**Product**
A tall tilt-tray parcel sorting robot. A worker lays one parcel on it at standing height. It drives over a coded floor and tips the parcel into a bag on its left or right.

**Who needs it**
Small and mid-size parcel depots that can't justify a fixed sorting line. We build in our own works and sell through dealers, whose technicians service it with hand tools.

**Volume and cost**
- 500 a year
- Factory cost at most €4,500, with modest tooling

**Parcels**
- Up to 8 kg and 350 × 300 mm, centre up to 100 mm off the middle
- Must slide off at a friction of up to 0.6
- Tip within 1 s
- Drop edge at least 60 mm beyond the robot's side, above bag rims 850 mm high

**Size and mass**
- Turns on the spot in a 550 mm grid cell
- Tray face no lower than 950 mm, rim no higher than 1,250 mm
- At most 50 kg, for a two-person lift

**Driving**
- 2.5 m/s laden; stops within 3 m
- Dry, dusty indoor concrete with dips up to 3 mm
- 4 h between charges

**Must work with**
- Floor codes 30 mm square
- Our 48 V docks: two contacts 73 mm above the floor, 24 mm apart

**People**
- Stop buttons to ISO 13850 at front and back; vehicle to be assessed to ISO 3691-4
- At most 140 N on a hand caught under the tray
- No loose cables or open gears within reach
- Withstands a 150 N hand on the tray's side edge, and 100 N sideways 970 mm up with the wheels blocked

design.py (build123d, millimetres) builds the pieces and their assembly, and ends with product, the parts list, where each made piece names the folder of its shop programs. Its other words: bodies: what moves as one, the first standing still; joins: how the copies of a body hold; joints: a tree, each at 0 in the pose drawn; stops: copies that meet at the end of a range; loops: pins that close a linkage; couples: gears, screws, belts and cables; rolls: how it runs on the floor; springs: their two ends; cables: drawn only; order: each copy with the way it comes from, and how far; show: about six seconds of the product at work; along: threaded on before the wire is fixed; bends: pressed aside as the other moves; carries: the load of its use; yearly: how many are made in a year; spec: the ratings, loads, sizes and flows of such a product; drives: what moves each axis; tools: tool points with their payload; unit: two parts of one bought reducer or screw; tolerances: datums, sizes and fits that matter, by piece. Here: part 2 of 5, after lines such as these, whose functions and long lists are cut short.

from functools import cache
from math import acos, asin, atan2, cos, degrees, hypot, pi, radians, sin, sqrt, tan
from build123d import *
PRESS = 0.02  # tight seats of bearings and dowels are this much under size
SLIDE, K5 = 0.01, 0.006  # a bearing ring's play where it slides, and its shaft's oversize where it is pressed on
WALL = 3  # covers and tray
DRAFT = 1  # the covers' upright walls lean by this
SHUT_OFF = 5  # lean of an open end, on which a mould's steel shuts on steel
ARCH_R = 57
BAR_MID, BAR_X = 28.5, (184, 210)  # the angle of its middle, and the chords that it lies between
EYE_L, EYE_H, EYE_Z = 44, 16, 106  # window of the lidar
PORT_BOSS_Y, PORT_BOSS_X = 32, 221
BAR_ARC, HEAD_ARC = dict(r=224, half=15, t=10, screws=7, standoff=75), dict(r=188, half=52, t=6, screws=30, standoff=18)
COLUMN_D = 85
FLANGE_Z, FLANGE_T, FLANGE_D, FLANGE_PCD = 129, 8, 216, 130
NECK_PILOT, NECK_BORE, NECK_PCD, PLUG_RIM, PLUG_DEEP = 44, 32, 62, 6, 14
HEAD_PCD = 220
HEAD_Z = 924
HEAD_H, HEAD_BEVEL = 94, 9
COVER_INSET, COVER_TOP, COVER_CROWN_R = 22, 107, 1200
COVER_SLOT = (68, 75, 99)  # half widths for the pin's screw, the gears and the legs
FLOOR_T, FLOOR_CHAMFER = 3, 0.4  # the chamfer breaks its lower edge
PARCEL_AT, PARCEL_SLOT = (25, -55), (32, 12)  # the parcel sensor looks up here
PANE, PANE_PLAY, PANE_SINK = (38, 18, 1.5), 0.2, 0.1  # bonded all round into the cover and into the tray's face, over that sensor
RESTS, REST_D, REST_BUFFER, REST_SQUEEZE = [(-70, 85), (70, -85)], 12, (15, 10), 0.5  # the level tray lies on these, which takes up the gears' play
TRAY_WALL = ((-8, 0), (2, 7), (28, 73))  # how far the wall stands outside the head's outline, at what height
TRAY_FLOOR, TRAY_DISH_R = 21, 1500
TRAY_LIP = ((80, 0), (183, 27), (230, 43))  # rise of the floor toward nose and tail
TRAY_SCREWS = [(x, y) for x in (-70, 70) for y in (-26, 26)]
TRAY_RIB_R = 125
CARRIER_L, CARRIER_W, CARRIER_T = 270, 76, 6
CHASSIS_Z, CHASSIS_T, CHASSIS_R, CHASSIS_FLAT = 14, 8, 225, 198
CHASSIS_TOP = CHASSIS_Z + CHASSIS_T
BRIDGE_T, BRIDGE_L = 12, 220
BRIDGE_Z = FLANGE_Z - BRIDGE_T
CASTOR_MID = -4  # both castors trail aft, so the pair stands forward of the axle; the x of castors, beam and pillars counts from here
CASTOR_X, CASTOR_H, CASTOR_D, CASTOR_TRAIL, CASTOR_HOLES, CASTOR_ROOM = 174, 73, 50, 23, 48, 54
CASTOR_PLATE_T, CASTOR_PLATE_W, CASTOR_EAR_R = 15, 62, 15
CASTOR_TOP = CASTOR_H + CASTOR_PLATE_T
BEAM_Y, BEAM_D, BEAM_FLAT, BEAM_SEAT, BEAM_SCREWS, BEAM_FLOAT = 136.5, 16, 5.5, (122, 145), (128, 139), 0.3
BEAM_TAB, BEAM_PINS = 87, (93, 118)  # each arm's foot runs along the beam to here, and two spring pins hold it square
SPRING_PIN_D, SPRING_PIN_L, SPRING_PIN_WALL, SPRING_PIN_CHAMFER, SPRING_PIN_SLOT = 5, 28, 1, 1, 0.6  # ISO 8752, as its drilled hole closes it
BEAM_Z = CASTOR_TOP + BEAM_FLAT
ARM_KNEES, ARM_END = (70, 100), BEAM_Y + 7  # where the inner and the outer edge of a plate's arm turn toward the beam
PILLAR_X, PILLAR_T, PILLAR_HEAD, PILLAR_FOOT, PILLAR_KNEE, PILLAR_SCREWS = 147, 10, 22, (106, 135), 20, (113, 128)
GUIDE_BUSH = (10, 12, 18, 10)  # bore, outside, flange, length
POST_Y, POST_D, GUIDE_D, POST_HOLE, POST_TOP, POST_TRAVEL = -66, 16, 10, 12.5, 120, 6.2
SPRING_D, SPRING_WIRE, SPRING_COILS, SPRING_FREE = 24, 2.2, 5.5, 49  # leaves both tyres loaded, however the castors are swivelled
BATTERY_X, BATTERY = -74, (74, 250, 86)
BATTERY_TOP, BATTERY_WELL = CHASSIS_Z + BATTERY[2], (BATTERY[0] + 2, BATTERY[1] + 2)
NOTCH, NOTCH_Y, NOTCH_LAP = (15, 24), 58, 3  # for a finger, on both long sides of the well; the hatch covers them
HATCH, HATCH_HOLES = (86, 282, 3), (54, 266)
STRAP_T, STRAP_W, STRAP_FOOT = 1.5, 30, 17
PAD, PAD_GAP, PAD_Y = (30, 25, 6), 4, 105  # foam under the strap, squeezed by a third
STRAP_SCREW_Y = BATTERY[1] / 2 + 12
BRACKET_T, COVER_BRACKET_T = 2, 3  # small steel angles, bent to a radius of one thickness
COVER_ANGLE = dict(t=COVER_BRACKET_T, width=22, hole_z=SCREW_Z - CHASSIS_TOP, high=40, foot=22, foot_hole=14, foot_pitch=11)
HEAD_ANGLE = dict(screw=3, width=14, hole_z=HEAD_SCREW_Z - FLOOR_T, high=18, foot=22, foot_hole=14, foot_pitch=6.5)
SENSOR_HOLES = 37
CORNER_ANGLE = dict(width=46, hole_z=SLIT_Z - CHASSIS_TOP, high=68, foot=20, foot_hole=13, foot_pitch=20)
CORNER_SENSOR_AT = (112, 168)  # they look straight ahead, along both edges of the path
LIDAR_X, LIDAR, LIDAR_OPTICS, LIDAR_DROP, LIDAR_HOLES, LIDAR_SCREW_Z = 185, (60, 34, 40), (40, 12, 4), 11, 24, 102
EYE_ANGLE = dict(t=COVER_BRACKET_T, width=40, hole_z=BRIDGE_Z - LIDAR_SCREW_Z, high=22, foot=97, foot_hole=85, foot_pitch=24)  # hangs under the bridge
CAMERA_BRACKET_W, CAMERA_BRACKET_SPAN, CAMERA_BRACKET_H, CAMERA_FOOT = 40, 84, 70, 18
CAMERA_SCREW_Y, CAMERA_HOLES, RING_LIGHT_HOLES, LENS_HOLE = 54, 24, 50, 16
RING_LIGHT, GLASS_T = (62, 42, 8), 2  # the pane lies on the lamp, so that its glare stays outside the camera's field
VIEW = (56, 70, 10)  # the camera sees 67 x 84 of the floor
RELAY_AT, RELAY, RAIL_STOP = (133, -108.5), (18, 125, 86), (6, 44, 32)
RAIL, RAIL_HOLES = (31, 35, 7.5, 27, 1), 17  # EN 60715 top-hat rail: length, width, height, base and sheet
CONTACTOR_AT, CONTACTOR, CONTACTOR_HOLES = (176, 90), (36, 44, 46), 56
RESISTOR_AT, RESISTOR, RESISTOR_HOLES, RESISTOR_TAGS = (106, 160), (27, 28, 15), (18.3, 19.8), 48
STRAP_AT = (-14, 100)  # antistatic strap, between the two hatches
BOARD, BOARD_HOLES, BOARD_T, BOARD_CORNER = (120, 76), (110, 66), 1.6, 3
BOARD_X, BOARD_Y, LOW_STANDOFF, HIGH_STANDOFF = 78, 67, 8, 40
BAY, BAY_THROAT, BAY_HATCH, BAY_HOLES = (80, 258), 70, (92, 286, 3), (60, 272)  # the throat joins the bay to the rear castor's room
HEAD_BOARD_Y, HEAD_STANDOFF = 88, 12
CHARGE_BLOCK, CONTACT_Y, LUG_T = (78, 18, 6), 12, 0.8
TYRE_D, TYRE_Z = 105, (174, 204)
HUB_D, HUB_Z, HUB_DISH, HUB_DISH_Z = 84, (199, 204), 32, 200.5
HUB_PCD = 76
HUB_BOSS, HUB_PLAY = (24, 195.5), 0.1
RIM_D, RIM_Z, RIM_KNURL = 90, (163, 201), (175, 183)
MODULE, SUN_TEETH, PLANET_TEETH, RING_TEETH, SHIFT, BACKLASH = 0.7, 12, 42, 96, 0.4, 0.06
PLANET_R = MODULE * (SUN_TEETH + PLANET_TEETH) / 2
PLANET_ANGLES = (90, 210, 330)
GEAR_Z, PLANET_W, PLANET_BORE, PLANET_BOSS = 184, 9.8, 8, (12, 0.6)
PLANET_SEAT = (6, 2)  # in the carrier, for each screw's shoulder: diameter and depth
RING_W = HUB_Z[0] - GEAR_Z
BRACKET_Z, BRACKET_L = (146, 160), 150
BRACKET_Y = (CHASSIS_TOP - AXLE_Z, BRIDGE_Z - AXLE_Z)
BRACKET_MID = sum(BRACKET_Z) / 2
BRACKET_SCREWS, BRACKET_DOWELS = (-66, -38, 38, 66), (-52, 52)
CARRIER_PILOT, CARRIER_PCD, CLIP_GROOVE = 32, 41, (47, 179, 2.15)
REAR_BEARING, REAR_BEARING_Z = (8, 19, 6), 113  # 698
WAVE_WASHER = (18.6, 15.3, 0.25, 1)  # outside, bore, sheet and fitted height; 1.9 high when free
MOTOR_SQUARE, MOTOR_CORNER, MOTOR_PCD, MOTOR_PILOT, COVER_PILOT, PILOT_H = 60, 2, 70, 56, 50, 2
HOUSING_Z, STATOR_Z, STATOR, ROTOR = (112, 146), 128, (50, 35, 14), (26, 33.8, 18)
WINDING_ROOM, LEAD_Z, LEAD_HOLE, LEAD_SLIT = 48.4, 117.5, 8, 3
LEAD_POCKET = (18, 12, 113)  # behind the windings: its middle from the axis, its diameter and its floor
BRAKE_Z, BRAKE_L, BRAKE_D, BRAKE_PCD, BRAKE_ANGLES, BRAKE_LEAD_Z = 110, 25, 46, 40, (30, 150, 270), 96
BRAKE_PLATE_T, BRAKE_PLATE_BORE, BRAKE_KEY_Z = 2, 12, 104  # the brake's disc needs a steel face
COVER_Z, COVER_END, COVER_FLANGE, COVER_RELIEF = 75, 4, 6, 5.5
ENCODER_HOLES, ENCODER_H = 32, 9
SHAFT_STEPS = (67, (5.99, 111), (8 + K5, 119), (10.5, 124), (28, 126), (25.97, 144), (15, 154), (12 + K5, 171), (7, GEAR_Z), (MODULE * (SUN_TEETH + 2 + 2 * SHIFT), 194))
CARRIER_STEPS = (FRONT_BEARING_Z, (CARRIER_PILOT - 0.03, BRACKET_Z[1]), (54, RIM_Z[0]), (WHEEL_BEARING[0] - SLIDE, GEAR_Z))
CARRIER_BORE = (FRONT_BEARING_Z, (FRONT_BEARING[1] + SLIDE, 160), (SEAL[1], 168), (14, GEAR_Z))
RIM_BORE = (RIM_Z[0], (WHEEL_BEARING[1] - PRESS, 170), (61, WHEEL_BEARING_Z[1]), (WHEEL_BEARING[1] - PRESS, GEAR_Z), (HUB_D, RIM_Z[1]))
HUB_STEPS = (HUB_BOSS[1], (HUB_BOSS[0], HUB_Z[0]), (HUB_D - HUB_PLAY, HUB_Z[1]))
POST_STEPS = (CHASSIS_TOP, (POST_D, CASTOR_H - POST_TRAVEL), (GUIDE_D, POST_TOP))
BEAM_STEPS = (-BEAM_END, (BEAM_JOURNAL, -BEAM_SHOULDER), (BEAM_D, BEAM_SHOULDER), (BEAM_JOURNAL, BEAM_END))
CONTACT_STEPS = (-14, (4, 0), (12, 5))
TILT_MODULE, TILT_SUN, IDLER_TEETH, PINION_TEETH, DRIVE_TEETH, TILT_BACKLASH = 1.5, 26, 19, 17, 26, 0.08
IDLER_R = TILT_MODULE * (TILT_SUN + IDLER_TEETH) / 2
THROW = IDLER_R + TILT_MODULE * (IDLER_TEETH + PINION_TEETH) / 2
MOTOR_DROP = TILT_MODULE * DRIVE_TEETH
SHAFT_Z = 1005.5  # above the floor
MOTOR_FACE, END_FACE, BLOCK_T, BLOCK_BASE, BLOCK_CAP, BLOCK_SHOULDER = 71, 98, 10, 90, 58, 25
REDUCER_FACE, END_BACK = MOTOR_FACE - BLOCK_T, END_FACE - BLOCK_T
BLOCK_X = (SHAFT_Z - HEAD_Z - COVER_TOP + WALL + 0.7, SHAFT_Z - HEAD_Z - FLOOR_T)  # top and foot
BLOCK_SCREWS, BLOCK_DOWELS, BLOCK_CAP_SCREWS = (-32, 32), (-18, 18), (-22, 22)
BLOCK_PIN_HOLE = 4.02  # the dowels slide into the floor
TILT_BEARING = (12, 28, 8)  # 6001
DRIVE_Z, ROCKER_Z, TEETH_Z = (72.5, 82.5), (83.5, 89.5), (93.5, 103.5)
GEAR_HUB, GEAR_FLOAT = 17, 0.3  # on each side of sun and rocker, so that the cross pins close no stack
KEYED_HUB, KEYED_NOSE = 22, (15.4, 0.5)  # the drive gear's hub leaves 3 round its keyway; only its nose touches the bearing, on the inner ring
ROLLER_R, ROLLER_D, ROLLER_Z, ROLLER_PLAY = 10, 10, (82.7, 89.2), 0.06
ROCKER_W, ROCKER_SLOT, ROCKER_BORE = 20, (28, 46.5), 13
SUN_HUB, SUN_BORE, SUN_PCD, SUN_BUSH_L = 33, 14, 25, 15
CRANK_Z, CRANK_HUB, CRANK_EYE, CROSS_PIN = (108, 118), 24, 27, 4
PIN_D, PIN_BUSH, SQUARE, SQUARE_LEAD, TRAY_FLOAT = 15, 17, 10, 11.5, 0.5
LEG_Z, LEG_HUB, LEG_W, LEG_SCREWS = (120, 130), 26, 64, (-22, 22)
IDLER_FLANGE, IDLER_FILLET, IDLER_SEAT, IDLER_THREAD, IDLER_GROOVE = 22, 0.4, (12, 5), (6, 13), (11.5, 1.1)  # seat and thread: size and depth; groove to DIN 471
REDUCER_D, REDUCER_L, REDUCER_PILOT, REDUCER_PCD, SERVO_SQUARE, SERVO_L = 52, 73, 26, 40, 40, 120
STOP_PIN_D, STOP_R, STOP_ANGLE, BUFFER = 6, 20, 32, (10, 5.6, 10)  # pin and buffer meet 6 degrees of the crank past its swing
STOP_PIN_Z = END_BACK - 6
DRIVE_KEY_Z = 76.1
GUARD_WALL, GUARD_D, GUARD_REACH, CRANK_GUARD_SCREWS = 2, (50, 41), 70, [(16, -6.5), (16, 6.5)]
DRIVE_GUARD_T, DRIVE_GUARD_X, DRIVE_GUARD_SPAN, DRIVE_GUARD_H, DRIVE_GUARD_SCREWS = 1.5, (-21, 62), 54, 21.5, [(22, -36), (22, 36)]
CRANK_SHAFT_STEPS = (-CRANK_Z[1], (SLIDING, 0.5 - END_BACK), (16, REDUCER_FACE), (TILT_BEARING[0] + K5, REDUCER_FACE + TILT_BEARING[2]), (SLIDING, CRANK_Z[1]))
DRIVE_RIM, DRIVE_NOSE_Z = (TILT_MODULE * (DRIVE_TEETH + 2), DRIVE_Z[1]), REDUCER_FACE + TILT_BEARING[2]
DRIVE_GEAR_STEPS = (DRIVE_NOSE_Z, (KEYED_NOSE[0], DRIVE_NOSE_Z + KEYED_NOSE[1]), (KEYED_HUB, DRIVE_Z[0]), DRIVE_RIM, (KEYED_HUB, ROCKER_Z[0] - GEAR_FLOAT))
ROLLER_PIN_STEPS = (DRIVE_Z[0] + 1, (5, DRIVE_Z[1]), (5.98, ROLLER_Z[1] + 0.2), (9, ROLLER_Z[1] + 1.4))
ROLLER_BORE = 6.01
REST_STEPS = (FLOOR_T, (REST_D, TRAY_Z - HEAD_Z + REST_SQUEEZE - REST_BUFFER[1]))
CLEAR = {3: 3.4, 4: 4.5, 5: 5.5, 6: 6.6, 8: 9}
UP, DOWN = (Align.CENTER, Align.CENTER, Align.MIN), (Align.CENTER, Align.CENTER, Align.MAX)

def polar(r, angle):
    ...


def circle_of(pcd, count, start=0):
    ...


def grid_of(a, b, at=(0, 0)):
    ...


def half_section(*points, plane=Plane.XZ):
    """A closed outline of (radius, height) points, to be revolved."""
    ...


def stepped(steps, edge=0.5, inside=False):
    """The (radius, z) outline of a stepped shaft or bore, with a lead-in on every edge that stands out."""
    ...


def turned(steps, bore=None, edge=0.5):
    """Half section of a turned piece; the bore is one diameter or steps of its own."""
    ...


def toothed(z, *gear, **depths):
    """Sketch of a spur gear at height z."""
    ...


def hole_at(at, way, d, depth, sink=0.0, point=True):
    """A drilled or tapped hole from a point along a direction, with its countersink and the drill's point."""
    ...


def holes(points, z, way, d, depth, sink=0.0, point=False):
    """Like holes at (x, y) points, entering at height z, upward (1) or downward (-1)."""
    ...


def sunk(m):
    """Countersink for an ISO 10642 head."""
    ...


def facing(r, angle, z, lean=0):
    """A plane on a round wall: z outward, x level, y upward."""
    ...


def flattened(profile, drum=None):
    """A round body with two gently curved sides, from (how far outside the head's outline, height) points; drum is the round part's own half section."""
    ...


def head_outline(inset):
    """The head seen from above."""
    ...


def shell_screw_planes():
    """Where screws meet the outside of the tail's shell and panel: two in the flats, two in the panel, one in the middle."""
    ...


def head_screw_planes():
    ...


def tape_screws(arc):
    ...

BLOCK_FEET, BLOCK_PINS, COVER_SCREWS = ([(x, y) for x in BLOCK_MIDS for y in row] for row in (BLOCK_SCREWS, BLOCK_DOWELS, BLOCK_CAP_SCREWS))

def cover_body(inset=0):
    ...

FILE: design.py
def cover_openings():
    """Slots for cranks, gears and legs, holes for the tray's rests, and the parcel sensor's window."""
    screw, gears, leg = COVER_SLOT
    with BuildPart() as openings:
        with BuildSketch(Plane.XY.offset(HEAD_H - 5)) as slots:
            for side, inner in ((1, TEETH_Z[0] - 2.5), (-1, TEETH_Z[1] - 1)):
                edge = [(inner, gears), (CRANK_Z[0], gears), (CRANK_Z[1] - 2, leg), (LEG_Z[1] + 2, leg), (LEG_Z[1] + 2, leg - 14), (LEG_Z[1] + 8, screw)]
                Polygon(*[(side * x, -side * y) for x, y in edge], *[(side * x, side * y) for x, y in edge[::-1]], align=None)
            fillet(slots.vertices(), 3)
            with Locations(PARCEL_AT):
                SlotOverall(*PARCEL_SLOT)
            with Locations(*RESTS):
                Circle(REST_BUFFER[0] / 2 + 1)
        extrude(amount=25)
    return openings.part


COVER_PAD_Z = SHAFT_Z - BLOCK_X[0] - HEAD_Z
COVER_SCREW_Z = COVER_TOP - BLOCK_CAP_SCREWS[1] ** 2 / (2 * COVER_CROWN_R) - 0.1


def cover_screw_holes():
    return holes(COVER_SCREWS, COVER_SCREW_Z + 1, -1, CLEAR[3], 6, sunk(3) + 2)


def pane_seat(z, radius):
    """On a face that is z high in the middle and curves across, over the parcel sensor; a dished face has a negative radius."""
    x, y = PARCEL_AT
    return Pos(x, 0, z - radius) * Rot(-degrees(asin(y / radius)), 0, 0) * Pos(0, 0, radius - PANE[2] - PANE_SINK)


COVER_PANE, LINER_PANE = pane_seat(COVER_TOP, COVER_CROWN_R), pane_seat(TRAY_FLOOR, -TRAY_DISH_R)


def pane_rebate():
    with BuildPart() as rebate:
        with BuildSketch():
            SlotOverall(PANE[0] + 2 * PANE_PLAY, PANE[1] + 2 * PANE_PLAY)
        extrude(amount=WALL, taper=-5)
    return rebate.part


def make_sensor_pane():
    with BuildPart() as pane:
        with BuildSketch():
            SlotOverall(*PANE[:2])
        extrude(amount=PANE[2])
    return pane.part


def make_head_cover():
    with BuildPart() as cover:
        add(cover_body())
        add(cover_body(WALL), mode=Mode.SUBTRACT)
        with Locations(*[(x, y, COVER_PAD_Z) for x, y in COVER_SCREWS]):  # pads on the bearing blocks
            Cylinder(4, 1.5, align=UP)
        add([cover_openings(), COVER_PANE * pane_rebate(), *cover_screw_holes()], mode=Mode.SUBTRACT)
    return cover.part


# ================================================================ tray
@cache
def over_tray(drop=0):
    """All that lies above the tray's face, which is dished across and rises to a lip at each end."""
    floor = TRAY_FLOOR - drop
    flat, knee, lip = [(x, floor + rise) for x, rise in TRAY_LIP]
    axis = Axis((0, 0, floor + TRAY_DISH_R), (1, 0, 0))
    with BuildPart() as air:
        with BuildSketch(Plane.XZ):
            with BuildLine():
                rise = TangentArc(flat, knee, tangent=(1, 0))
                TangentArc(knee, lip, tangent=rise % 1)
                Polyline(lip, (lip[0] + 60, lip[1]), (lip[0] + 60, 160), (0, 160))
                mirror(about=Plane.YZ)
                Line((-flat[0], floor), flat)
            make_face()
        revolve(axis=axis, revolution_arc=24)
    return air.part.rotate(axis, -12)


@cache
def tray_body(inset=0):
    (a, _), (b, knee), (c, top) = TRAY_WALL
    return flattened([(a - 0.3 * inset, inset), (b - 0.85 * inset, knee + 0.55 * inset), (c - 1.07 * inset, top)])


def parcel_window():
    with BuildPart() as window:
        with BuildSketch(Plane.XY.offset(-1)):
            with Locations(PARCEL_AT):
                SlotOverall(*PARCEL_SLOT)
        extrude(amount=60)
    return window.part


def carrier_recess(grow=0):
    with BuildPart() as recess:
        with BuildSketch():
            RectangleRounded(CARRIER_L + 2 + 2 * grow, CARRIER_W + 2 + 2 * grow, 7 + grow)
        extrude(amount=CARRIER_T + grow, taper=5)
    return recess.part


def make_tray_bowl():
    with BuildPart() as bowl:
        add(tray_body())
        add(tray_body(WALL), mode=Mode.SUBTRACT)
        add(carrier_recess(WALL))
        revolve(half_section((TRAY_RIB_R - 1.1, 1), (TRAY_RIB_R + 1.1, 1), (TRAY_RIB_R + 0.6, 40), (TRAY_RIB_R - 0.6, 40)), Axis.Z)
        with Locations(*[(x, y, CARRIER_T) for x, y in TRAY_SCREWS]):
            Cone(5, 4.5, 25, align=UP)
        add([carrier_recess(), parcel_window(), over_tray(WALL)], mode=Mode.SUBTRACT)
        with Locations(*[(x, y, CARRIER_T) for x, y in TRAY_SCREWS]):
            Cone(2.6, 2.3, 25, align=UP, mode=Mode.SUBTRACT)
    return bowl.part


TRAY_SCREW_Z = TRAY_FLOOR + TRAY_SCREWS[0][1] ** 2 / (2 * TRAY_DISH_R) - 0.1


@cache
def liner_blank():
    with BuildPart() as liner:
        add(tray_body())
        add(over_tray(WALL), mode=Mode.INTERSECT)
        add([over_tray(), parcel_window(), LINER_PANE * pane_rebate()], mode=Mode.SUBTRACT)
    return liner.part


def make_tray_liner():
    with BuildPart() as liner:
        add(liner_blank())
        add([Rot(0, 0, 180) * hole for hole in holes(TRAY_SCREWS, TRAY_SCREW_Z + 1, -1, CLEAR[4], 6, sunk(4) + 2)], mode=Mode.SUBTRACT)
    return liner.part


# ================================================================ bent sheet
def stretches(strip):
    """Walks along the underside of a bent strip: start, heading and length of each flat stretch."""
    (x, z), heading, t, flats = strip["start"], strip.get("heading", 0), strip["t"], []
    for length, bend in zip(strip["path"][::2], [*strip["path"][1::2], 0]):
        flats.append((x, z, heading, length))
        reach = (2 * t if bend > 0 else -t) * bool(bend)
        moves = [polar(length, heading), polar(reach, heading + 90), polar(reach, heading + bend - 90)]
        x, z, heading = x + sum(m[0] for m in moves), z + sum(m[1] for m in moves), heading + bend
    return flats


def strip_hole(strip, k, along, y):
    """Where a hole enters the underside of stretch k, and the way that it runs."""
    x, z, heading, _ = stretches(strip)[k]
    (dx, dz), (nx, nz) = polar(along, heading), polar(1, heading + 90)
    return (x + dx, y, z + dz), (nx, 0, nz)


def bent(strip):
    """A strip of one width, bent to an inside radius of one thickness, with its holes."""
    t, flats = strip["t"], stretches(strip)
    with BuildPart() as part:
        with BuildSketch(Plane.XZ):
            with BuildLine():
                ends = []
                for lift in (0, t):
                    lines = []
                    for x, z, heading, length in flats:
                        start = Vector(x, z) + Vector(polar(lift, heading + 90))
                        lines.append(Line(start, start + Vector(polar(length, heading))))
                    for before, after in zip(lines, lines[1:]):
                        TangentArc(before @ 1, after @ 0, tangent=before % 1)
                    ends.append((lines[0] @ 0, lines[-1] @ 1))
                for pair in zip(*ends):
                    Line(*pair)
            make_face()
        extrude(amount=strip["width"] / 2, both=True)
        add([hole_at(*strip_hole(strip, k, along, y), d, t, point=False) for k, along, y, d in strip["holes"]], mode=Mode.SUBTRACT)
    return part.part


def angle_feet(size):
    return [(-size["foot_hole"], side * size["foot_pitch"] / 2) for side in (-1, 1)]


def angle_strip(size, lean, holes):
    """An angle whose upright's outer face passes x = 0 at the height of its holes; the foot points to -x."""
    t, bend = size.get("t", BRACKET_T), 90 + lean
    rise = (size["hole_z"] - 2 * t + 2 * t * cos(radians(bend))) / sin(radians(bend))
    foot = size["foot"] - 2 * t * sin(radians(bend)) - rise * cos(radians(bend))
    return dict(t=t, width=size["width"], start=(-size["foot"], 0), path=[foot, bend, size["high"] - 2 * t],
                holes=[(0, size["foot"] + x, y, CLEAR[size.get("screw", 4)]) for x, y in angle_feet(size)] + [(1, rise, y, d) for y, d in holes])


def hat_strip(t, width, span, high, foot, screw_at, screw, aside=0):
    """A hat section, span wide inside and high over all, with a screw in each foot."""
    end, sole = span / 2 + t + foot, foot - t
    return dict(t=t, width=width, start=(-end, 0), path=[sole, 90, high - 4 * t, -90, span - 2 * t, -90, high - 4 * t, 90, sole],
                holes=[(0, end - screw_at, aside, CLEAR[screw]), (4, sole - end + screw_at, aside, CLEAR[screw])])


CLINCH_HOLE = {3: 4.2, 4: 5.4, 6: 8.7}
SENSOR_SCREWS, LIDAR_SCREWS = circle_of(SENSOR_HOLES, 2, 180), [(side * LIDAR_HOLES / 2, LIDAR_SCREW_Z - EYE_Z) for side in (-1, 1)]
COVER_BRACKET, HEAD_BRACKET = (angle_strip(size, DRAFT, holes=[(0, CLINCH_HOLE[4])]) for size in (COVER_ANGLE, HEAD_ANGLE))
CORNER_BRACKET = angle_strip(CORNER_ANGLE, 0, holes=[(y, CLINCH_HOLE[3]) for y, _ in SENSOR_SCREWS])
EYE_BRACKET = angle_strip(EYE_ANGLE, 0, holes=[(y, CLEAR[4]) for y, _ in LIDAR_SCREWS])
BATTERY_STRAP = hat_strip(STRAP_T, STRAP_W, BATTERY_WELL[1], BATTERY_TOP + PAD_GAP + STRAP_T - CHASSIS_TOP, STRAP_FOOT, STRAP_SCREW_Y, 5)
CAMERA_BRACKET = hat_strip(BRACKET_T, CAMERA_BRACKET_W, CAMERA_BRACKET_SPAN, CAMERA_BRACKET_H, CAMERA_FOOT + 2, CAMERA_SCREW_Y + 3, 4)
CAMERA_MID = CAMERA_BRACKET_SPAN / 2 - BRACKET_T
CAMERA_BRACKET["holes"] += [(2, CAMERA_MID, 0, LENS_HOLE), *[(2, CAMERA_MID + u, v, CLEAR[3]) for u, v in grid_of(CAMERA_HOLES, CAMERA_HOLES)]]
CAMERA_BRACKET["holes"] += [(2, CAMERA_MID + side * RING_LIGHT_HOLES / 2, 0, CLINCH_HOLE[3]) for side in (-1, 1)]
DRIVE_GUARD_MID = sum(DRIVE_GUARD_X) / 2
DRIVE_GUARD = hat_strip(DRIVE_GUARD_T, DRIVE_GUARD_X[1] - DRIVE_GUARD_X[0], DRIVE_GUARD_SPAN, DRIVE_GUARD_H, 13, DRIVE_GUARD_SCREWS[1][1], 3, DRIVE_GUARD_MID - DRIVE_GUARD_SCREWS[1][0])
DRIVE_GUARD["holes"] += [(2, DRIVE_GUARD_SPAN / 2 - DRIVE_GUARD_T, DRIVE_GUARD_MID, SUN_HUB + 2)]


def make_cover_bracket():
    return bent(COVER_BRACKET)


def make_head_bracket():
    return bent(HEAD_BRACKET)


def make_corner_bracket():
    return bent(CORNER_BRACKET)


def make_eye_bracket():
    return bent(EYE_BRACKET)


def make_camera_bracket():
    return bent(CAMERA_BRACKET)


def make_battery_strap():
    return bent(BATTERY_STRAP)


def make_drive_guard():
    return bent(DRIVE_GUARD)


def bracket_behind(screw, deep, floor):
    """Where an angle stands that lies against the inside of a wall, behind one of its screws."""
    face, way = (screw * Pos(0, 0, -deep)).position, screw.z_axis.direction
    return Pos(face.X, face.Y, floor) * Rot(0, 0, degrees(atan2(way.Y, way.X)))


def spots(places, *points):
    """The (x, y) of points of a piece, at each of its places."""
    return [tuple((place * Pos(x, y, 0)).position)[:2] for place in places for x, y in points]


NOSE, FLIP = Rot(0, 0, 180), Rot(180, 0, 0)
SHELL_SCREWS = [(half * place, deep) for half in (Pos(), NOSE) for place, deep in zip(shell_screw_planes(), (WALL, WALL, 2 * WALL + 0.25, 2 * WALL + 0.25))]
HEAD_SCREWS = [(place, WALL + 0.05) for place in head_screw_planes()]
COVER_BRACKETS = [bracket_behind(*screw, CHASSIS_TOP) for screw in SHELL_SCREWS]
HEAD_BRACKETS = [bracket_behind(*screw, FLOOR_T) for screw in HEAD_SCREWS]
CORNER_BRACKETS = [NOSE * Pos(CORNER_SENSOR_AT[0], side * CORNER_SENSOR_AT[1], CHASSIS_TOP) for side in (1, -1)]
EYE = NOSE * Pos(LIDAR_X, 0, BRIDGE_Z) * FLIP
COVER_FEET, HEAD_FEET, CORNER_FEET, EYE_FEET = (
    spots(places, *angle_feet(size)) for places, size in ((COVER_BRACKETS, COVER_ANGLE), (HEAD_BRACKETS, HEAD_ANGLE), (CORNER_BRACKETS, CORNER_ANGLE), ([EYE], EYE_ANGLE)))

# ================================================================ chassis
DRIVE_SCREWS = [(x, side * BRACKET_MID) for side in (-1, 1) for x in BRACKET_SCREWS]
DRIVE_DOWELS = [(x, side * BRACKET_MID) for side in (-1, 1) for x in BRACKET_DOWELS]
BRIDGE_DOWELS = DRIVE_DOWELS[:2]  # the left bracket alone locates the bridge
DOWEL_HOLE = 5.02  # each pair is a round and a diamond dowel; they are pulled through it, and a drive then slides out sideways
CASTOR_AT = [CASTOR_MID + side * CASTOR_X for side in (-1, 1)]
POSTS = [(x, POST_Y) for x in CASTOR_AT]
PILLAR_FEET = [(CASTOR_MID + side * (PILLAR_X + PILLAR_T / 2), y) for side in (-1, 1) for y in PILLAR_SCREWS]
BOARD_FEET = [p for side in (-1, 1) for p in grid_of(*BOARD_HOLES[::-1], (BOARD_X, side * BOARD_Y))]
BAY_SCREWS = grid_of(*BAY_HOLES, (BOARD_X, 0))
BAR_ARCS, HEAD_ARCS = [NOSE * Rot(0, 0, side * BAR_MID) for side in (1, -1)], [Pos(), NOSE]
BAR_FEET, STRIP_FEET = spots(BAR_ARCS, *tape_screws(BAR_ARC)), spots(HEAD_ARCS, *tape_screws(HEAD_ARC))
HEAD_BOARD_FEET = grid_of(*BOARD_HOLES, (0, HEAD_BOARD_Y))
PARCEL_FEET = [(PARCEL_AT[0] + x, PARCEL_AT[1]) for x, _ in SENSOR_SCREWS]
HATCH_SCREWS = grid_of(*HATCH_HOLES, (BATTERY_X, 0))
STRAP_FEET = [(BATTERY_X, side * STRAP_SCREW_Y) for side in (-1, 1)]
CAMERA_FEET = [(0, side * (CAMERA_SCREW_Y + 3)) for side in (-1, 1)]
RAIL_FEET = [(RELAY_AT[0] + x, RELAY_AT[1]) for x, _ in circle_of(RAIL_HOLES, 2)]
CONTACTOR_FEET = [(CONTACTOR_AT[0], CONTACTOR_AT[1] + y) for _, y in circle_of(CONTACTOR_HOLES, 2, 90)]
RESISTOR_FEET = grid_of(*RESISTOR_HOLES, RESISTOR_AT)[::3]
CHASSIS_TAPS = {3: BAR_FEET + RESISTOR_FEET, 4: COVER_FEET + CORNER_FEET + CAMERA_FEET + RAIL_FEET + CONTACTOR_FEET + HATCH_SCREWS + BAY_SCREWS + [STRAP_AT], 5: STRAP_FEET}


def finger_notches(grow=0):
    with BuildSketch() as notches:
        with Locations((0, -NOTCH_Y), (0, NOTCH_Y)):
            RectangleRounded(BATTERY_WELL[0] + 2 * (NOTCH[0] + grow), NOTCH[1] + 2 * grow, 6 + grow)
    return notches.sketch


def chassis_outline():
    with BuildSketch() as outline:
        Circle(CHASSIS_R)
        Rectangle(2 * CHASSIS_R, 2 * CHASSIS_FLAT, mode=Mode.INTERSECT)
        with Locations((0, -CHASSIS_FLAT), (0, CHASSIS_FLAT)):  # wheels
            Rectangle(2 * ARCH_R, 2 * (CHASSIS_FLAT - BRACKET_Z[1] - 1), mode=Mode.SUBTRACT)
        for side, x in zip((-1, 1), CASTOR_AT):  # the castors swing here
            SlotCenterPoint((x + side * CASTOR_ROOM, 0), (x, 0), 2 * CASTOR_ROOM, mode=Mode.SUBTRACT)
        with Locations((BOARD_X, 0)):
            Rectangle(*BAY, mode=Mode.SUBTRACT)
            Rectangle(CASTOR_AT[1] - BOARD_X, BAY_THROAT, align=(Align.MIN, Align.CENTER), mode=Mode.SUBTRACT)
        fillet([v for v in outline.vertices() if abs(v.Y) > 1 and all(abs(v.X - x) > 1 for x in CASTOR_AT)], 4)
        RectangleRounded(*VIEW, mode=Mode.SUBTRACT)
        with Locations((BATTERY_X, 0)):  # the battery is changed from below
            RectangleRounded(*BATTERY_WELL, 3, mode=Mode.SUBTRACT)
            add(finger_notches(), mode=Mode.SUBTRACT)
    return outline.sketch


def make_chassis():
    with BuildPart() as plate:
        extrude(chassis_outline(), CHASSIS_T)
        add(holes(DRIVE_SCREWS + PILLAR_FEET, 0, 1, CLEAR[6], CHASSIS_T, sunk(6)) + holes(POSTS, 0, 1, CLEAR[8], CHASSIS_T, sunk(8)), mode=Mode.SUBTRACT)
        add(holes(DRIVE_DOWELS, 0, 1, DOWEL_HOLE, CHASSIS_T, 5.8), mode=Mode.SUBTRACT)
        add([hole for m, points in CHASSIS_TAPS.items() for hole in holes(points, 0, 1, m, CHASSIS_T)], mode=Mode.SUBTRACT)
    return plate.part


def make_battery_hatch():
    with BuildPart() as hatch:
        with BuildSketch():
            RectangleRounded(*HATCH[:2], 5)
            add(finger_notches(NOTCH_LAP))
        extrude(amount=HATCH[2])
        add(holes(grid_of(*HATCH_HOLES), 0, 1, CLEAR[4], HATCH[2], sunk(4)), mode=Mode.SUBTRACT)
    return hatch.part


def make_board_hatch():
    """About the bay's middle."""
    with BuildPart() as hatch:
        with BuildSketch():
            RectangleRounded(*BAY_HATCH[:2], 5)
            with Locations((CASTOR_AT[1] - BOARD_X, 0)):
                Circle(CASTOR_ROOM, mode=Mode.SUBTRACT)
        extrude(amount=BAY_HATCH[2])
        add(holes(grid_of(*BAY_HOLES), 0, 1, CLEAR[4], BAY_HATCH[2], sunk(4)), mode=Mode.SUBTRACT)
    return hatch.part


def bridge_outline():
    """Its tail reaches over the boards."""
    x, y = BRACKET_L / 2 + 2, BRACKET_Z[1] + 3
    with BuildSketch() as outline:
        half = [(BOARD_X + BOARD[1] / 2, BOARD_Y + BOARD[0] / 2), (x, y), (-x, y), (-BRIDGE_L / 2, 70)]
        Polygon(*half, *[(u, -v) for u, v in half[::-1]], align=None)
        fillet(outline.vertices(), 6)
        Circle(COLUMN_D / 2 + 0.3, mode=Mode.SUBTRACT)
    return outline.sketch


def make_bridge():
    with BuildPart() as plate:
        extrude(bridge_outline(), BRIDGE_T)
        add(holes(DRIVE_SCREWS, BRIDGE_T, -1, CLEAR[6], BRIDGE_T, sunk(6)) + holes(BRIDGE_DOWELS, BRIDGE_T, -1, DOWEL_HOLE, BRIDGE_T, 5.8), mode=Mode.SUBTRACT)
        add(holes(circle_of(FLANGE_PCD, 6), 0, 1, 8, BRIDGE_T) + holes(EYE_FEET, 0, 1, 4, BRIDGE_T) + holes(BOARD_FEET, 0, 1, 3, BRIDGE_T), mode=Mode.SUBTRACT)
    return plate.part


ARM_SCREWS, ARM_PINS = ([(x - CASTOR_X, BEAM_Y) for x in row] for row in (BEAM_SCREWS, BEAM_PINS))

def castor_plate_outline():
    """The tail's, about its castor; the nose's is the same, turned over."""
    half, ear, (tab, inner, outer) = CASTOR_PLATE_W / 2, CASTOR_EAR_R, (x - CASTOR_X for x in (BEAM_TAB, *BEAM_SEAT))
    with BuildSketch() as outline:
        foot = [(outer, ARM_END), (tab, ARM_END), (tab, BEAM_Y - BEAM_D / 2), (inner, BEAM_Y - BEAM_D / 2)]
        arm = [(ear, half), (outer, ARM_KNEES[1]), *foot, (inner, ARM_KNEES[0]), (-half, ear)]
        Polygon((-ear, POST_Y), (ear, POST_Y), (ear, -half), (half, -half), (half, half), *arm, (-half, -half), (-ear, -half), align=None)
        fillet([v for v in outline.vertices() if v.Y > POST_Y + 1], 4)
        with Locations((0, POST_Y)):
            Circle(ear)
    return outline.sketch


def make_castor_plate():
    with BuildPart() as plate:
        extrude(castor_plate_outline(), CASTOR_PLATE_T)
        add(holes([(0, POST_Y)], 0, 1, POST_HOLE, CASTOR_PLATE_T) + holes(ARM_SCREWS, 0, 1, CLEAR[6], CASTOR_PLATE_T), mode=Mode.SUBTRACT)
        add(holes(grid_of(CASTOR_HOLES, CASTOR_HOLES), 0, 1, 6, CASTOR_PLATE_T) + holes(ARM_PINS, 0, 1, SPRING_PIN_D, CASTOR_PLATE_T), mode=Mode.SUBTRACT)
    return plate.part


BEAM_HOLES, BEAM_PIN_HOLES = ([(BEAM_FLAT, 0, side * z) for side in (-1, 1) for z in row] for row in (BEAM_SCREWS, BEAM_PINS))
FLAT_Z = (BEAM_TAB - 0.5, PILLAR_X)


def make_castor_beam():
    """Along z, with the flats for both plates on +x."""
    with BuildPart() as beam:
        revolve(turned(BEAM_STEPS), Axis.Z)
        with Locations(*[(BEAM_FLAT, 0, side * sum(FLAT_Z) / 2) for side in (-1, 1)]):
            Box(BEAM_D, BEAM_D, FLAT_Z[1] - FLAT_Z[0], align=(Align.MIN, Align.CENTER, Align.CENTER), mode=Mode.SUBTRACT)
        add([hole_at(spot, (-1, 0, 0), 6, BEAM_D, point=False) for spot in BEAM_HOLES], mode=Mode.SUBTRACT)
        add([hole_at(spot, (-1, 0, 0), SPRING_PIN_D, BEAM_D, point=False) for spot in BEAM_PIN_HOLES], mode=Mode.SUBTRACT)
    return beam.part


PILLAR_H, PILLAR_THREAD = BEAM_Z - CHASSIS_TOP, 15
PILLAR_HOLES = [(y - BEAM_Y, -PILLAR_H, PILLAR_T / 2) for y in PILLAR_SCREWS]


def pillar_outline(stock=0):
    """About the beam's axis; its foot stands inward, clear of a cover bracket."""
    with BuildSketch() as outline:
        feet = [(y - BEAM_Y, -PILLAR_H) for y in PILLAR_FOOT]
        knee = (feet[0][0], PILLAR_KNEE - PILLAR_H)
        left, right = (polar(PILLAR_HEAD / 2, degrees(atan2(y, x) + side * acos(PILLAR_HEAD / 2 / hypot(x, y)))) for side, (x, y) in ((-1, knee), (1, feet[1])))
        Polygon(knee, *feet, right, left, align=None)
        Circle(PILLAR_HEAD / 2)
        if stock:
            with Locations(feet[0]):
                Rectangle(PILLAR_FOOT[1] - PILLAR_FOOT[0], stock, align=(Align.MIN, Align.MAX))
    return outline.sketch


def make_castor_pillar():
    bore = GUIDE_BUSH[1]
    with BuildPart() as pillar:
        extrude(pillar_outline(), PILLAR_T, dir=(0, 0, 1))
        add(holes([(0, 0)], 0, 1, bore, PILLAR_T, bore + 0.8) + holes([(0, 0)], PILLAR_T, -1, bore, 1, bore + 0.8), mode=Mode.SUBTRACT)
        add([hole_at(spot, (0, 1, 0), 6, PILLAR_THREAD, point="tapped") for spot in PILLAR_HOLES], mode=Mode.SUBTRACT)
    return pillar.part


POST_THREADS, REST_THREADS = ((8, 15), (6, 13)), ((5, 11), (4, 12))  # at the foot and at the top: size and depth


def upright(steps, threads):
    with BuildPart() as post:
        revolve(turned(steps), Axis.Z)
        for z, way, thread in zip((steps[0], steps[-1][1]), (1, -1), threads):
            add(holes([(0, 0)], z, way, *thread, point="tapped"), mode=Mode.SUBTRACT)
    return post.part


def make_castor_post():
    return upright(POST_STEPS, POST_THREADS)


def tube(outer, inner, low, high, edge=0):
    with BuildPart() as ring:
        revolve(turned((low, (outer, high)), inner, edge), Axis.Z)
    return ring.part


def make_castor_spring():
    return tube(SPRING_D, SPRING_D - 2 * SPRING_WIRE, 0, POST_TOP - CASTOR_TOP)


BUMP_STOP = (18, GUIDE_D - 0.4, POST_TOP - CASTOR_TOP - POST_TRAVEL)  # polyurethane of 90 Shore A, which keeps the castor plate off the lidar


def make_bump_stop():
    return tube(BUMP_STOP[0], BUMP_STOP[1], 0, BUMP_STOP[2])


def make_camera_window():
    with BuildPart() as pane:
        with BuildSketch():
            Circle(RING_LIGHT[0] / 2)
            with Locations(*circle_of(RING_LIGHT_HOLES, 2, 90)):
                Circle(CLEAR[3] / 2, mode=Mode.SUBTRACT)
        extrude(amount=GLASS_T)
    return pane.part


def make_charge_block():
    with BuildPart() as block:
        with BuildSketch():
            RectangleRounded(*CHARGE_BLOCK[:2], 4)
            for y, m in ((PORT_BOSS_Y, 3), (CONTACT_Y, 4)):
                with Locations((-y, 0), (y, 0)):
                    Circle(CLEAR[m] / 2, mode=Mode.SUBTRACT)
        extrude(amount=CHARGE_BLOCK[2])
    return block.part


CONTACT_RELIEF = (2.9, -2, 2)  # diameter, start, width


def make_charge_contact():
    with BuildPart() as stud:
        revolve(turned(CONTACT_STEPS), Axis.Z)
        add(tube(6, CONTACT_RELIEF[0], CONTACT_RELIEF[1], 0), mode=Mode.SUBTRACT)
    return stud.part


def make_board():
    """The three boards share outline and holes."""
    with BuildPart() as board:
        with BuildSketch():
            RectangleRounded(*BOARD, BOARD_CORNER)
            with Locations(*grid_of(*BOARD_HOLES)):
                Circle(1.6, mode=Mode.SUBTRACT)
        extrude(amount=BOARD_T)
    return board.part


def make_power_board():
    return make_board()


def make_controller_board():
    return make_board()


def make_driver_board():
    return make_board()


# ================================================================ wheel drive
def make_tyre():
    inner, lip, (low, high) = RIM_D / 2, HUB_D / 2 + 0.3, TYRE_Z
    with BuildPart() as tyre:
        with BuildSketch(Plane.XZ) as section:
            Polygon((inner, low), (TYRE_D / 2, low), (TYRE_D / 2, high), (lip, high), (lip, RIM_Z[1]), (inner, RIM_Z[1]), align=None)
            fillet(section.vertices().group_by(Axis.X)[-1], 3)
        revolve(axis=Axis.Z)
    return tyre.part


HUB_SCREWS = circle_of(HUB_PCD, 6)
HUB_THREAD = 11.5
DISH_OUTLINE = [(HUB_DISH / 2 - 2.5, HUB_DISH_Z), (HUB_DISH / 2 - 2.5, HUB_Z[1] - 2.5), (HUB_DISH / 2, HUB_Z[1])]


def make_wheel_rim():
    with BuildPart() as rim:
        revolve(half_section((RIM_D / 2, RIM_Z[0]), (RIM_D / 2, RIM_Z[1]), *stepped(RIM_BORE, 0.3, True)[::-1]), Axis.Z)
        add(holes(HUB_SCREWS, GEAR_Z, -1, 3, HUB_THREAD, point="tapped"), mode=Mode.SUBTRACT)
    return rim.part


def make_hub_disc():
    with BuildPart() as disc:
        revolve(turned(HUB_STEPS), Axis.Z)
        revolve(half_section((0, HUB_DISH_Z), *DISH_OUTLINE, (0, HUB_Z[1])), Axis.Z, mode=Mode.SUBTRACT)
        add(holes([(0, 0)], HUB_BOSS[1], 1, 5, 6), mode=Mode.SUBTRACT)  # for the grease plug
        add(holes(HUB_SCREWS, HUB_Z[1], -1, CLEAR[3], 6, sunk(3)), mode=Mode.SUBTRACT)
    return disc.part


RING_GEAR = dict(module=MODULE, teeth=RING_TEETH, shift=-SHIFT, backlash=-BACKLASH, tip=1.25, root=1.0)  # the outline of its hole
RING_STEPS, RING_HOLES = (0, (HUB_D - HUB_PLAY, RING_W)), circle_of(HUB_PCD, 6, 180 / RING_TEETH)


def make_ring_gear():
    with BuildPart() as ring:
        revolve(turned(RING_STEPS), Axis.Z)
        extrude(toothed(0, **RING_GEAR), RING_W, dir=(0, 0, 1), mode=Mode.SUBTRACT)
        add(holes(RING_HOLES, 0, 1, CLEAR[3], RING_W), mode=Mode.SUBTRACT)
    return ring.part


def tooth_gaps(low, high, *gear):
    """What the hob takes out of a blank."""
    with BuildPart() as gaps:
        with Locations((0, 0, low)):
            Cylinder(gear[0] * (gear[1] / 2 + 3), high - low, align=UP)
        extrude(toothed(low, *gear, tip=1.05), high - low, dir=(0, 0, 1), mode=Mode.SUBTRACT)
    return gaps.part


SUN_GEAR, PLANET_GEAR = (MODULE, SUN_TEETH, SHIFT, BACKLASH), (MODULE, PLANET_TEETH, -SHIFT, BACKLASH)
PLANET_STEPS = (0, (PLANET_BOSS[0], PLANET_BOSS[1]), (MODULE * (PLANET_TEETH + 2 - 2 * SHIFT), PLANET_W))


def make_planet_gear():
    with BuildPart() as gear:
        revolve(turned(PLANET_STEPS, PLANET_BORE, 0.3), Axis.Z)
        add(tooth_gaps(PLANET_BOSS[1], PLANET_W, *PLANET_GEAR), mode=Mode.SUBTRACT)
    return gear.part


def key_seat(z, radius, width, length, deep):
    """A keyway on the +x side of a shaft."""
    with BuildPart() as seat:
        with BuildSketch(facing(radius - deep, 0, z)):
            SlotOverall(length, width, rotation=90)
        extrude(amount=deep + 1)
    return seat.part


BRAKE_KEY, DRIVE_KEY = (2, 8, 1.2), (4, 14, 2.5)  # DIN 6885: width, length, depth in the shaft


def make_motor_shaft():
    with BuildPart() as shaft:
        revolve(turned(SHAFT_STEPS, edge=0.3), Axis.Z)
        add(tooth_gaps(GEAR_Z, SHAFT_STEPS[-1][1], *SUN_GEAR), mode=Mode.SUBTRACT)
        add(key_seat(BRAKE_KEY_Z, 3, *BRAKE_KEY), mode=Mode.SUBTRACT)
    return shaft.part


PLANET_PINS, CARRIER_SCREWS = [polar(PLANET_R, a) for a in PLANET_ANGLES], circle_of(CARRIER_PCD, 6)
PLANET_THREAD, CARRIER_THREAD = PLANET_SEAT[1] + 11.5, 10


def make_planet_carrier():
    with BuildPart() as carrier:
        revolve(turned(CARRIER_STEPS, CARRIER_BORE), Axis.Z)
        add(tube(52, CLIP_GROOVE[0], CLIP_GROOVE[1], CLIP_GROOVE[1] + CLIP_GROOVE[2]), mode=Mode.SUBTRACT)
        add(holes(PLANET_PINS, GEAR_Z, -1, 5, PLANET_THREAD, point="tapped") + holes(PLANET_PINS, GEAR_Z, -1, *PLANET_SEAT, PLANET_SEAT[0] + 0.6), mode=Mode.SUBTRACT)
        add(holes(CARRIER_SCREWS, BRACKET_Z[1], 1, 4, CARRIER_THREAD, point="tapped"), mode=Mode.SUBTRACT)
    return carrier.part


MOTOR_SCREWS = circle_of(MOTOR_PCD, 4, 45)
CARRIER_SINK = (7.5, BRACKET_Z[0] + PILOT_H + 5)  # counterbore: diameter, floor
EDGE_THREAD, EDGE_DOWEL = 15, 9


def edge_holes(across, level, z, way, *hole, **more):
    """Like holes in the edge of a plate: along y (or x) from level, at the places across."""
    return [hole_at((u, level, z) if way[1] else (level, u, z), way, *hole, **more) for u in across]


def make_drive_bracket():
    low, high = BRACKET_Z
    with BuildPart() as bracket:
        with Locations((0, sum(BRACKET_Y) / 2, low)):
            Box(BRACKET_L, BRACKET_Y[1] - BRACKET_Y[0], high - low, align=UP)
        add(holes([(0, 0)], high, -1, CARRIER_PILOT, high - low, CARRIER_PILOT + 0.8), mode=Mode.SUBTRACT)
        add(holes([(0, 0)], low, 1, MOTOR_PILOT, PILOT_H + 0.5, MOTOR_PILOT + 0.8), mode=Mode.SUBTRACT)
        add(holes(CARRIER_SCREWS, low, 1, CARRIER_SINK[0], CARRIER_SINK[1] - low), mode=Mode.SUBTRACT)
        add(holes(CARRIER_SCREWS, low, 1, CLEAR[4], high - low) + holes(MOTOR_SCREWS, low, 1, 4, high - low), mode=Mode.SUBTRACT)
        for y, way in zip(BRACKET_Y, ((0, 1, 0), (0, -1, 0))):
            add(edge_holes(BRACKET_SCREWS, y, BRACKET_MID, way, 6, EDGE_THREAD, point="tapped"), mode=Mode.SUBTRACT)
            add(edge_holes(BRACKET_DOWELS, y, BRACKET_MID, way, 5 - PRESS, EDGE_DOWEL, 5.8), mode=Mode.SUBTRACT)
    return bracket.part


def motor_outline(relieved=False):
    with BuildSketch() as outline:
        RectangleRounded(MOTOR_SQUARE, MOTOR_SQUARE, MOTOR_CORNER)
        if relieved:  # corners cut away for the screws
            with PolarLocations(MOTOR_PCD / 2 - COVER_RELIEF + 10, 4, 45):
                Rectangle(20, 40, mode=Mode.SUBTRACT)
    return outline.sketch


BRAKE_SCREWS = [polar(BRAKE_PCD / 2, a) for a in BRAKE_ANGLES]
HOUSING_SPIGOTS = (BRAKE_Z, (COVER_PILOT - 0.05, STATOR_Z), (MOTOR_PILOT - 0.04, HOUSING_Z[1] + PILOT_H))
HOUSING_BORES = ((STATOR[0] + 0.05, STATOR_Z), (WINDING_ROOM, REAR_BEARING_Z + REAR_BEARING[2]), (REAR_BEARING[1] + SLIDE, REAR_BEARING_Z - WAVE_WASHER[3]), (14, BRAKE_Z))  # diameter and floor


def make_motor_housing():
    low, high = HOUSING_Z
    with BuildPart() as housing:
        with BuildSketch(Plane.XY.offset(low)):
            add(motor_outline())
        extrude(amount=high - low)
        revolve(turned(HOUSING_SPIGOTS, edge=0.3), Axis.Z)
        mouths = (high + PILOT_H, *[floor for _, floor in HOUSING_BORES])
        for (d, floor), mouth, lead_in in zip(HOUSING_BORES, mouths, (True, False, True, False)):
            add(holes([(0, 0)], mouth, -1, d, mouth - floor, (d + 0.6) * lead_in), mode=Mode.SUBTRACT)
        add(holes(MOTOR_SCREWS, low, 1, CLEAR[4], high - low) + holes(BRAKE_SCREWS, BRAKE_Z, 1, 3, 9), mode=Mode.SUBTRACT)
        # The stator's lead is threaded through pocket and hole ahead of it, and gets its screw plug afterwards
        y, d, floor = LEAD_POCKET
        add([*holes([(0, y)], floor, 1, d, HOUSING_BORES[1][1] - floor), hole_at((0, MOTOR_SQUARE / 2, LEAD_Z), (0, -1, 0), LEAD_HOLE, MOTOR_SQUARE / 2 - y, point=False)], mode=Mode.SUBTRACT)
    return housing.part


def make_brake_plate():
    with BuildPart() as plate:
        with BuildSketch():
            Circle(BRAKE_D / 2 + 1.5)
            Circle(BRAKE_PLATE_BORE / 2, mode=Mode.SUBTRACT)
            with Locations(*BRAKE_SCREWS):
                Circle(CLEAR[3] / 2, mode=Mode.SUBTRACT)
        extrude(amount=BRAKE_PLATE_T)
    return plate.part


ENCODER_SCREWS = [(side * ENCODER_HOLES / 2, 0) for side in (-1, 1)]


def make_motor_cover():
    top = HOUSING_Z[0]
    with BuildPart() as cover:
        for z, relieved in ((COVER_Z, True), (top - COVER_FLANGE, False)):
            with BuildSketch(Plane.XY.offset(z)):
                add(motor_outline(relieved))
            extrude(amount=top - z)
        add(holes([(0, 0)], top, -1, COVER_PILOT, top - COVER_Z - COVER_END, COVER_PILOT + 0.8), mode=Mode.SUBTRACT)
        add(holes([(0, 0)], COVER_Z, 1, 8, COVER_END) + holes(ENCODER_SCREWS, COVER_Z, 1, 3, COVER_END), mode=Mode.SUBTRACT)
        add(holes(MOTOR_SCREWS, top, -1, CLEAR[4], COVER_FLANGE), mode=Mode.SUBTRACT)
        add(hole_at((0, MOTOR_SQUARE / 2, BRAKE_LEAD_Z), (0, -1, 0), LEAD_HOLE, 8, point=False), mode=Mode.SUBTRACT)
        with Locations((0, 0, BRAKE_LEAD_Z)):  # the brake's lead runs along this slit as the cover goes on
            Box(LEAD_SLIT, MOTOR_SQUARE, top - BRAKE_LEAD_Z, align=(Align.CENTER, Align.MIN, Align.MIN), mode=Mode.SUBTRACT)
    return cover.part


# ================================================================ tilt drive
def floor_flat():
    with BuildSketch() as flat:
        add(head_outline(WALL + 0.6))
        Circle(NECK_PILOT / 2 + 0.2, mode=Mode.SUBTRACT)
        for points, d in ((circle_of(HEAD_PCD, 6, 30), CLINCH_HOLE[6]), (HEAD_BOARD_FEET + PARCEL_FEET + STRIP_FEET, CLINCH_HOLE[3]), (BLOCK_FEET + RESTS, CLEAR[5]), (BLOCK_PINS, BLOCK_PIN_HOLE), (HEAD_FEET, 3)):
            with Locations(*points):
                Circle(d / 2, mode=Mode.SUBTRACT)
    return flat.sketch


def make_head_floor():
    with BuildPart() as floor:
        extrude(floor_flat(), FLOOR_T)
        chamfer(floor.faces().sort_by(Axis.Z)[0].outer_wire().edges(), FLOOR_CHAMFER)
    return floor.part


def make_rest_post():
    return upright(REST_STEPS, REST_THREADS)


def block_outline():
    top, foot = BLOCK_X
    with BuildSketch() as outline:
        side = [(top, BLOCK_CAP / 2), (top + BLOCK_SHOULDER, BLOCK_BASE / 2), (foot, BLOCK_BASE / 2)]
        Polygon(*[(x, -y) for x, y in side], *side[::-1], align=None)
    return outline.sketch


BLOCK_THREAD, BLOCK_DOWEL, CAP_THREAD = 11, 8, 9
RING_RELIEF = KEYED_HUB + 2  # keeps the block off the bearing's inner ring and the drive gear's hub


def bearing_block(face):
    """What both blocks share: the bearing's seat, and the holes in foot and top."""
    low, mid = face - BLOCK_T, face - BLOCK_T / 2
    with BuildPart() as block:
        with BuildSketch(Plane.XY.offset(low)):
            add(block_outline())
        extrude(amount=BLOCK_T)
        add(holes([(0, 0)], low, 1, TILT_BEARING[1] - PRESS, TILT_BEARING[2], TILT_BEARING[1] + 0.8) + holes([(0, 0)], low, 1, RING_RELIEF, BLOCK_T), mode=Mode.SUBTRACT)
        add(edge_holes(BLOCK_SCREWS, BLOCK_X[1], mid, (-1, 0, 0), 5, BLOCK_THREAD, point="tapped"), mode=Mode.SUBTRACT)
        add(edge_holes(BLOCK_DOWELS, BLOCK_X[1], mid, (-1, 0, 0), 4 - PRESS, BLOCK_DOWEL, 4.6), mode=Mode.SUBTRACT)
        add(edge_holes(BLOCK_CAP_SCREWS, BLOCK_X[0], mid, (1, 0, 0), 3, CAP_THREAD, point="tapped"), mode=Mode.SUBTRACT)
    return block.part


REDUCER_SCREWS = [(MOTOR_DROP + x, y) for x, y in circle_of(REDUCER_PCD, 4, 45)]
STOP_POSTS = [polar(STOP_R, side * STOP_ANGLE) for side in (-1, 1)]


def make_end_block():
    with BuildPart() as block:
        add(bearing_block(END_FACE))
        add(holes(STOP_POSTS, END_BACK, 1, STOP_PIN_D - PRESS, BLOCK_T, STOP_PIN_D + 0.6), mode=Mode.SUBTRACT)
        add(holes([(THROW, 0)], END_BACK, 1, 8, BLOCK_T), mode=Mode.SUBTRACT)  # M8 x 1 for the level switch
    return block.part


def make_motor_block():
    with BuildPart() as block:
        add(bearing_block(MOTOR_FACE))
        add(holes([(MOTOR_DROP, 0)], REDUCER_FACE, 1, REDUCER_PILOT, BLOCK_T, REDUCER_PILOT + 0.8), mode=Mode.SUBTRACT)
        add(holes(REDUCER_SCREWS, MOTOR_FACE, -1, CLEAR[4], BLOCK_T, sunk(4)) + holes(DRIVE_GUARD_SCREWS, REDUCER_FACE, 1, 3, BLOCK_T), mode=Mode.SUBTRACT)
    return block.part


CRANK_MID = sum(CRANK_Z) / 2
CROSS_HOLES = [((0, -10, -CRANK_MID), (0, 1, 0), CROSS_PIN), ((0, -10, CRANK_MID), (0, 1, 0), CROSS_PIN), ((-10, 0, -STOP_PIN_Z), (1, 0, 0), STOP_PIN_D - PRESS)]


def make_crank_shaft():
    with BuildPart() as shaft:
        revolve(turned(CRANK_SHAFT_STEPS), Axis.Z)
        add([key_seat(DRIVE_KEY_Z, TILT_BEARING[0] / 2, *DRIVE_KEY), *[hole_at(*hole, 20, point=False) for hole in CROSS_HOLES]], mode=Mode.SUBTRACT)
    return shaft.part


def crank_outline(hub_d=CRANK_HUB, eye_d=CRANK_EYE):
    with BuildSketch() as outline:
        slope = degrees(acos((hub_d - eye_d) / 2 / THROW))
        hub, eye = polar(hub_d / 2, slope), polar(eye_d / 2, slope)
        Polygon((hub[0], -hub[1]), (THROW + eye[0], -eye[1]), (THROW + eye[0], eye[1]), hub, align=None)
        Circle(hub_d / 2)
        with Locations((THROW, 0)):
            Circle(eye_d / 2)
    return outline.sketch


CRANK_T = CRANK_Z[1] - CRANK_Z[0]
CRANK_HOLES = ((0, TILT_BEARING[0] + 0.02, 0.4), (THROW, PIN_BUSH, 1))  # place, diameter, chamfer


def make_crank():
    with BuildPart() as crank:
        extrude(crank_outline(), CRANK_T, dir=(0, 0, 1))
        for x, d, edge in CRANK_HOLES:
            add(holes([(x, 0)], 0, 1, d, CRANK_T, d + 2 * edge), mode=Mode.SUBTRACT)
        add(holes([(IDLER_R, 0)], 0, 1, *IDLER_SEAT, IDLER_SEAT[0] + 0.8), mode=Mode.SUBTRACT)
        add(holes([(IDLER_R, 0)], CRANK_T, -1, CLEAR[IDLER_THREAD[0]], CRANK_T, sunk(IDLER_THREAD[0])), mode=Mode.SUBTRACT)
        add(hole_at((0, -CRANK_HUB, CRANK_T / 2), (0, 1, 0), CROSS_PIN - PRESS, 2 * CRANK_HUB, point=False), mode=Mode.SUBTRACT)
        add(holes(CRANK_GUARD_SCREWS, 0, 1, 3, CRANK_T), mode=Mode.SUBTRACT)
    return crank.part


GUARD_H = CRANK_Z[0] - TEETH_Z[0]
GUARD_HOLES = [((0, 0), GEAR_HUB + 2), ((IDLER_R, 0), IDLER_FLANGE + 2), ((THROW, 0), PIN_BUSH + 8), *[(spot, CLEAR[3]) for spot in CRANK_GUARD_SCREWS]]


def guard_body(inset=0):
    with BuildPart() as body:
        extrude(crank_outline(*[d - 2 * inset for d in GUARD_D]), GUARD_H - inset, dir=(0, 0, 1), taper=DRAFT)
        fillet(body.edges().group_by(Axis.Z)[-1], GUARD_WALL + 0.6 - inset)
    return body.part


def guard_reach():
    """The guard's open far end stops short of the head's floor, and leans so that the mould can shut on it."""
    with BuildPart() as reach:
        Cone(GUARD_REACH, GUARD_REACH - GUARD_H * tan(radians(SHUT_OFF)), GUARD_H, align=UP)
    return reach.part


def make_crank_guard():
    with BuildPart() as guard:
        add(guard_body())
        add(guard_body(GUARD_WALL), mode=Mode.SUBTRACT)
        add(guard_reach(), mode=Mode.INTERSECT)
        for spot, d in GUARD_HOLES:
            with Locations((*spot, GUARD_H)):
                Cone(d / 2, d / 2 + 0.1, GUARD_WALL, align=DOWN, mode=Mode.SUBTRACT)
    return guard.part


def tilt_gear(teeth):
    return TILT_MODULE, teeth, 0, TILT_BACKLASH


HUB_KEYWAY = (4, TILT_BEARING[0] / 2 + 1.8)  # DIN 6885: width, and reach from the axis
KEYED_BORE = TILT_BEARING[0] + 0.02
MOTOR_PINION_STEPS = (DRIVE_Z[0], DRIVE_RIM)
ROLLER_AT = polar(ROLLER_R, 180 - 180 / DRIVE_TEETH)  # under a tooth gap; it stands on top while the tray is level
SUN_SCREWS, SUN_DOWELS, SUN_DOWEL_HOLE = circle_of(SUN_PCD, 2), circle_of(SUN_PCD, 2, 90), 4.02


def keyed_gear(steps):
    with BuildPart() as gear:
        revolve(turned(steps, KEYED_BORE, 0.3), Axis.Z)
        add(tooth_gaps(*DRIVE_Z, *tilt_gear(DRIVE_TEETH)), mode=Mode.SUBTRACT)
        with Locations((0, 0, steps[0])):
            Box(HUB_KEYWAY[1], HUB_KEYWAY[0], 30, align=(Align.MIN, Align.CENTER, Align.MIN), mode=Mode.SUBTRACT)
    return gear.part


def make_drive_gear():
    return keyed_gear(DRIVE_GEAR_STEPS)


def make_motor_pinion():
    seat = ROLLER_PIN_STEPS[1][0]
    with BuildPart() as gear:
        add(keyed_gear(MOTOR_PINION_STEPS))
        add(holes([ROLLER_AT], DRIVE_Z[1], -1, seat - PRESS, DRIVE_Z[1] - DRIVE_Z[0]), mode=Mode.SUBTRACT)
    return gear.part


def make_roller_pin():
    with BuildPart() as pin:
        revolve(turned(ROLLER_PIN_STEPS, edge=0.3), Axis.Z)
    return pin.part


def make_rocker_roller():
    return tube(ROLLER_D, ROLLER_BORE, *ROLLER_Z, 0.3)


def rocker_outline():
    with BuildSketch() as outline:
        Circle(SUN_HUB / 2)
        SlotCenterPoint((ROCKER_SLOT[1] / 2, 0), (ROCKER_SLOT[1], 0), ROCKER_W)
        fillet([v for v in outline.vertices() if 0 < v.X < SUN_HUB / 2], 8)
        Circle(ROCKER_BORE / 2, mode=Mode.SUBTRACT)
    return outline.sketch


ROCKER_T = ROCKER_Z[1] - ROCKER_Z[0]


def make_sun_rocker():
    with BuildPart() as rocker:
        with BuildSketch():
            add(rocker_outline())
            SlotCenterPoint((sum(ROCKER_SLOT) / 2, 0), (ROCKER_SLOT[1], 0), ROLLER_D + ROLLER_PLAY, mode=Mode.SUBTRACT)
        extrude(amount=ROCKER_T)
        add(holes(SUN_SCREWS, 0, 1, 3, ROCKER_T) + holes(SUN_DOWELS, ROCKER_T, -1, 4 - PRESS, ROCKER_T, 4.6), mode=Mode.SUBTRACT)
    return rocker.part
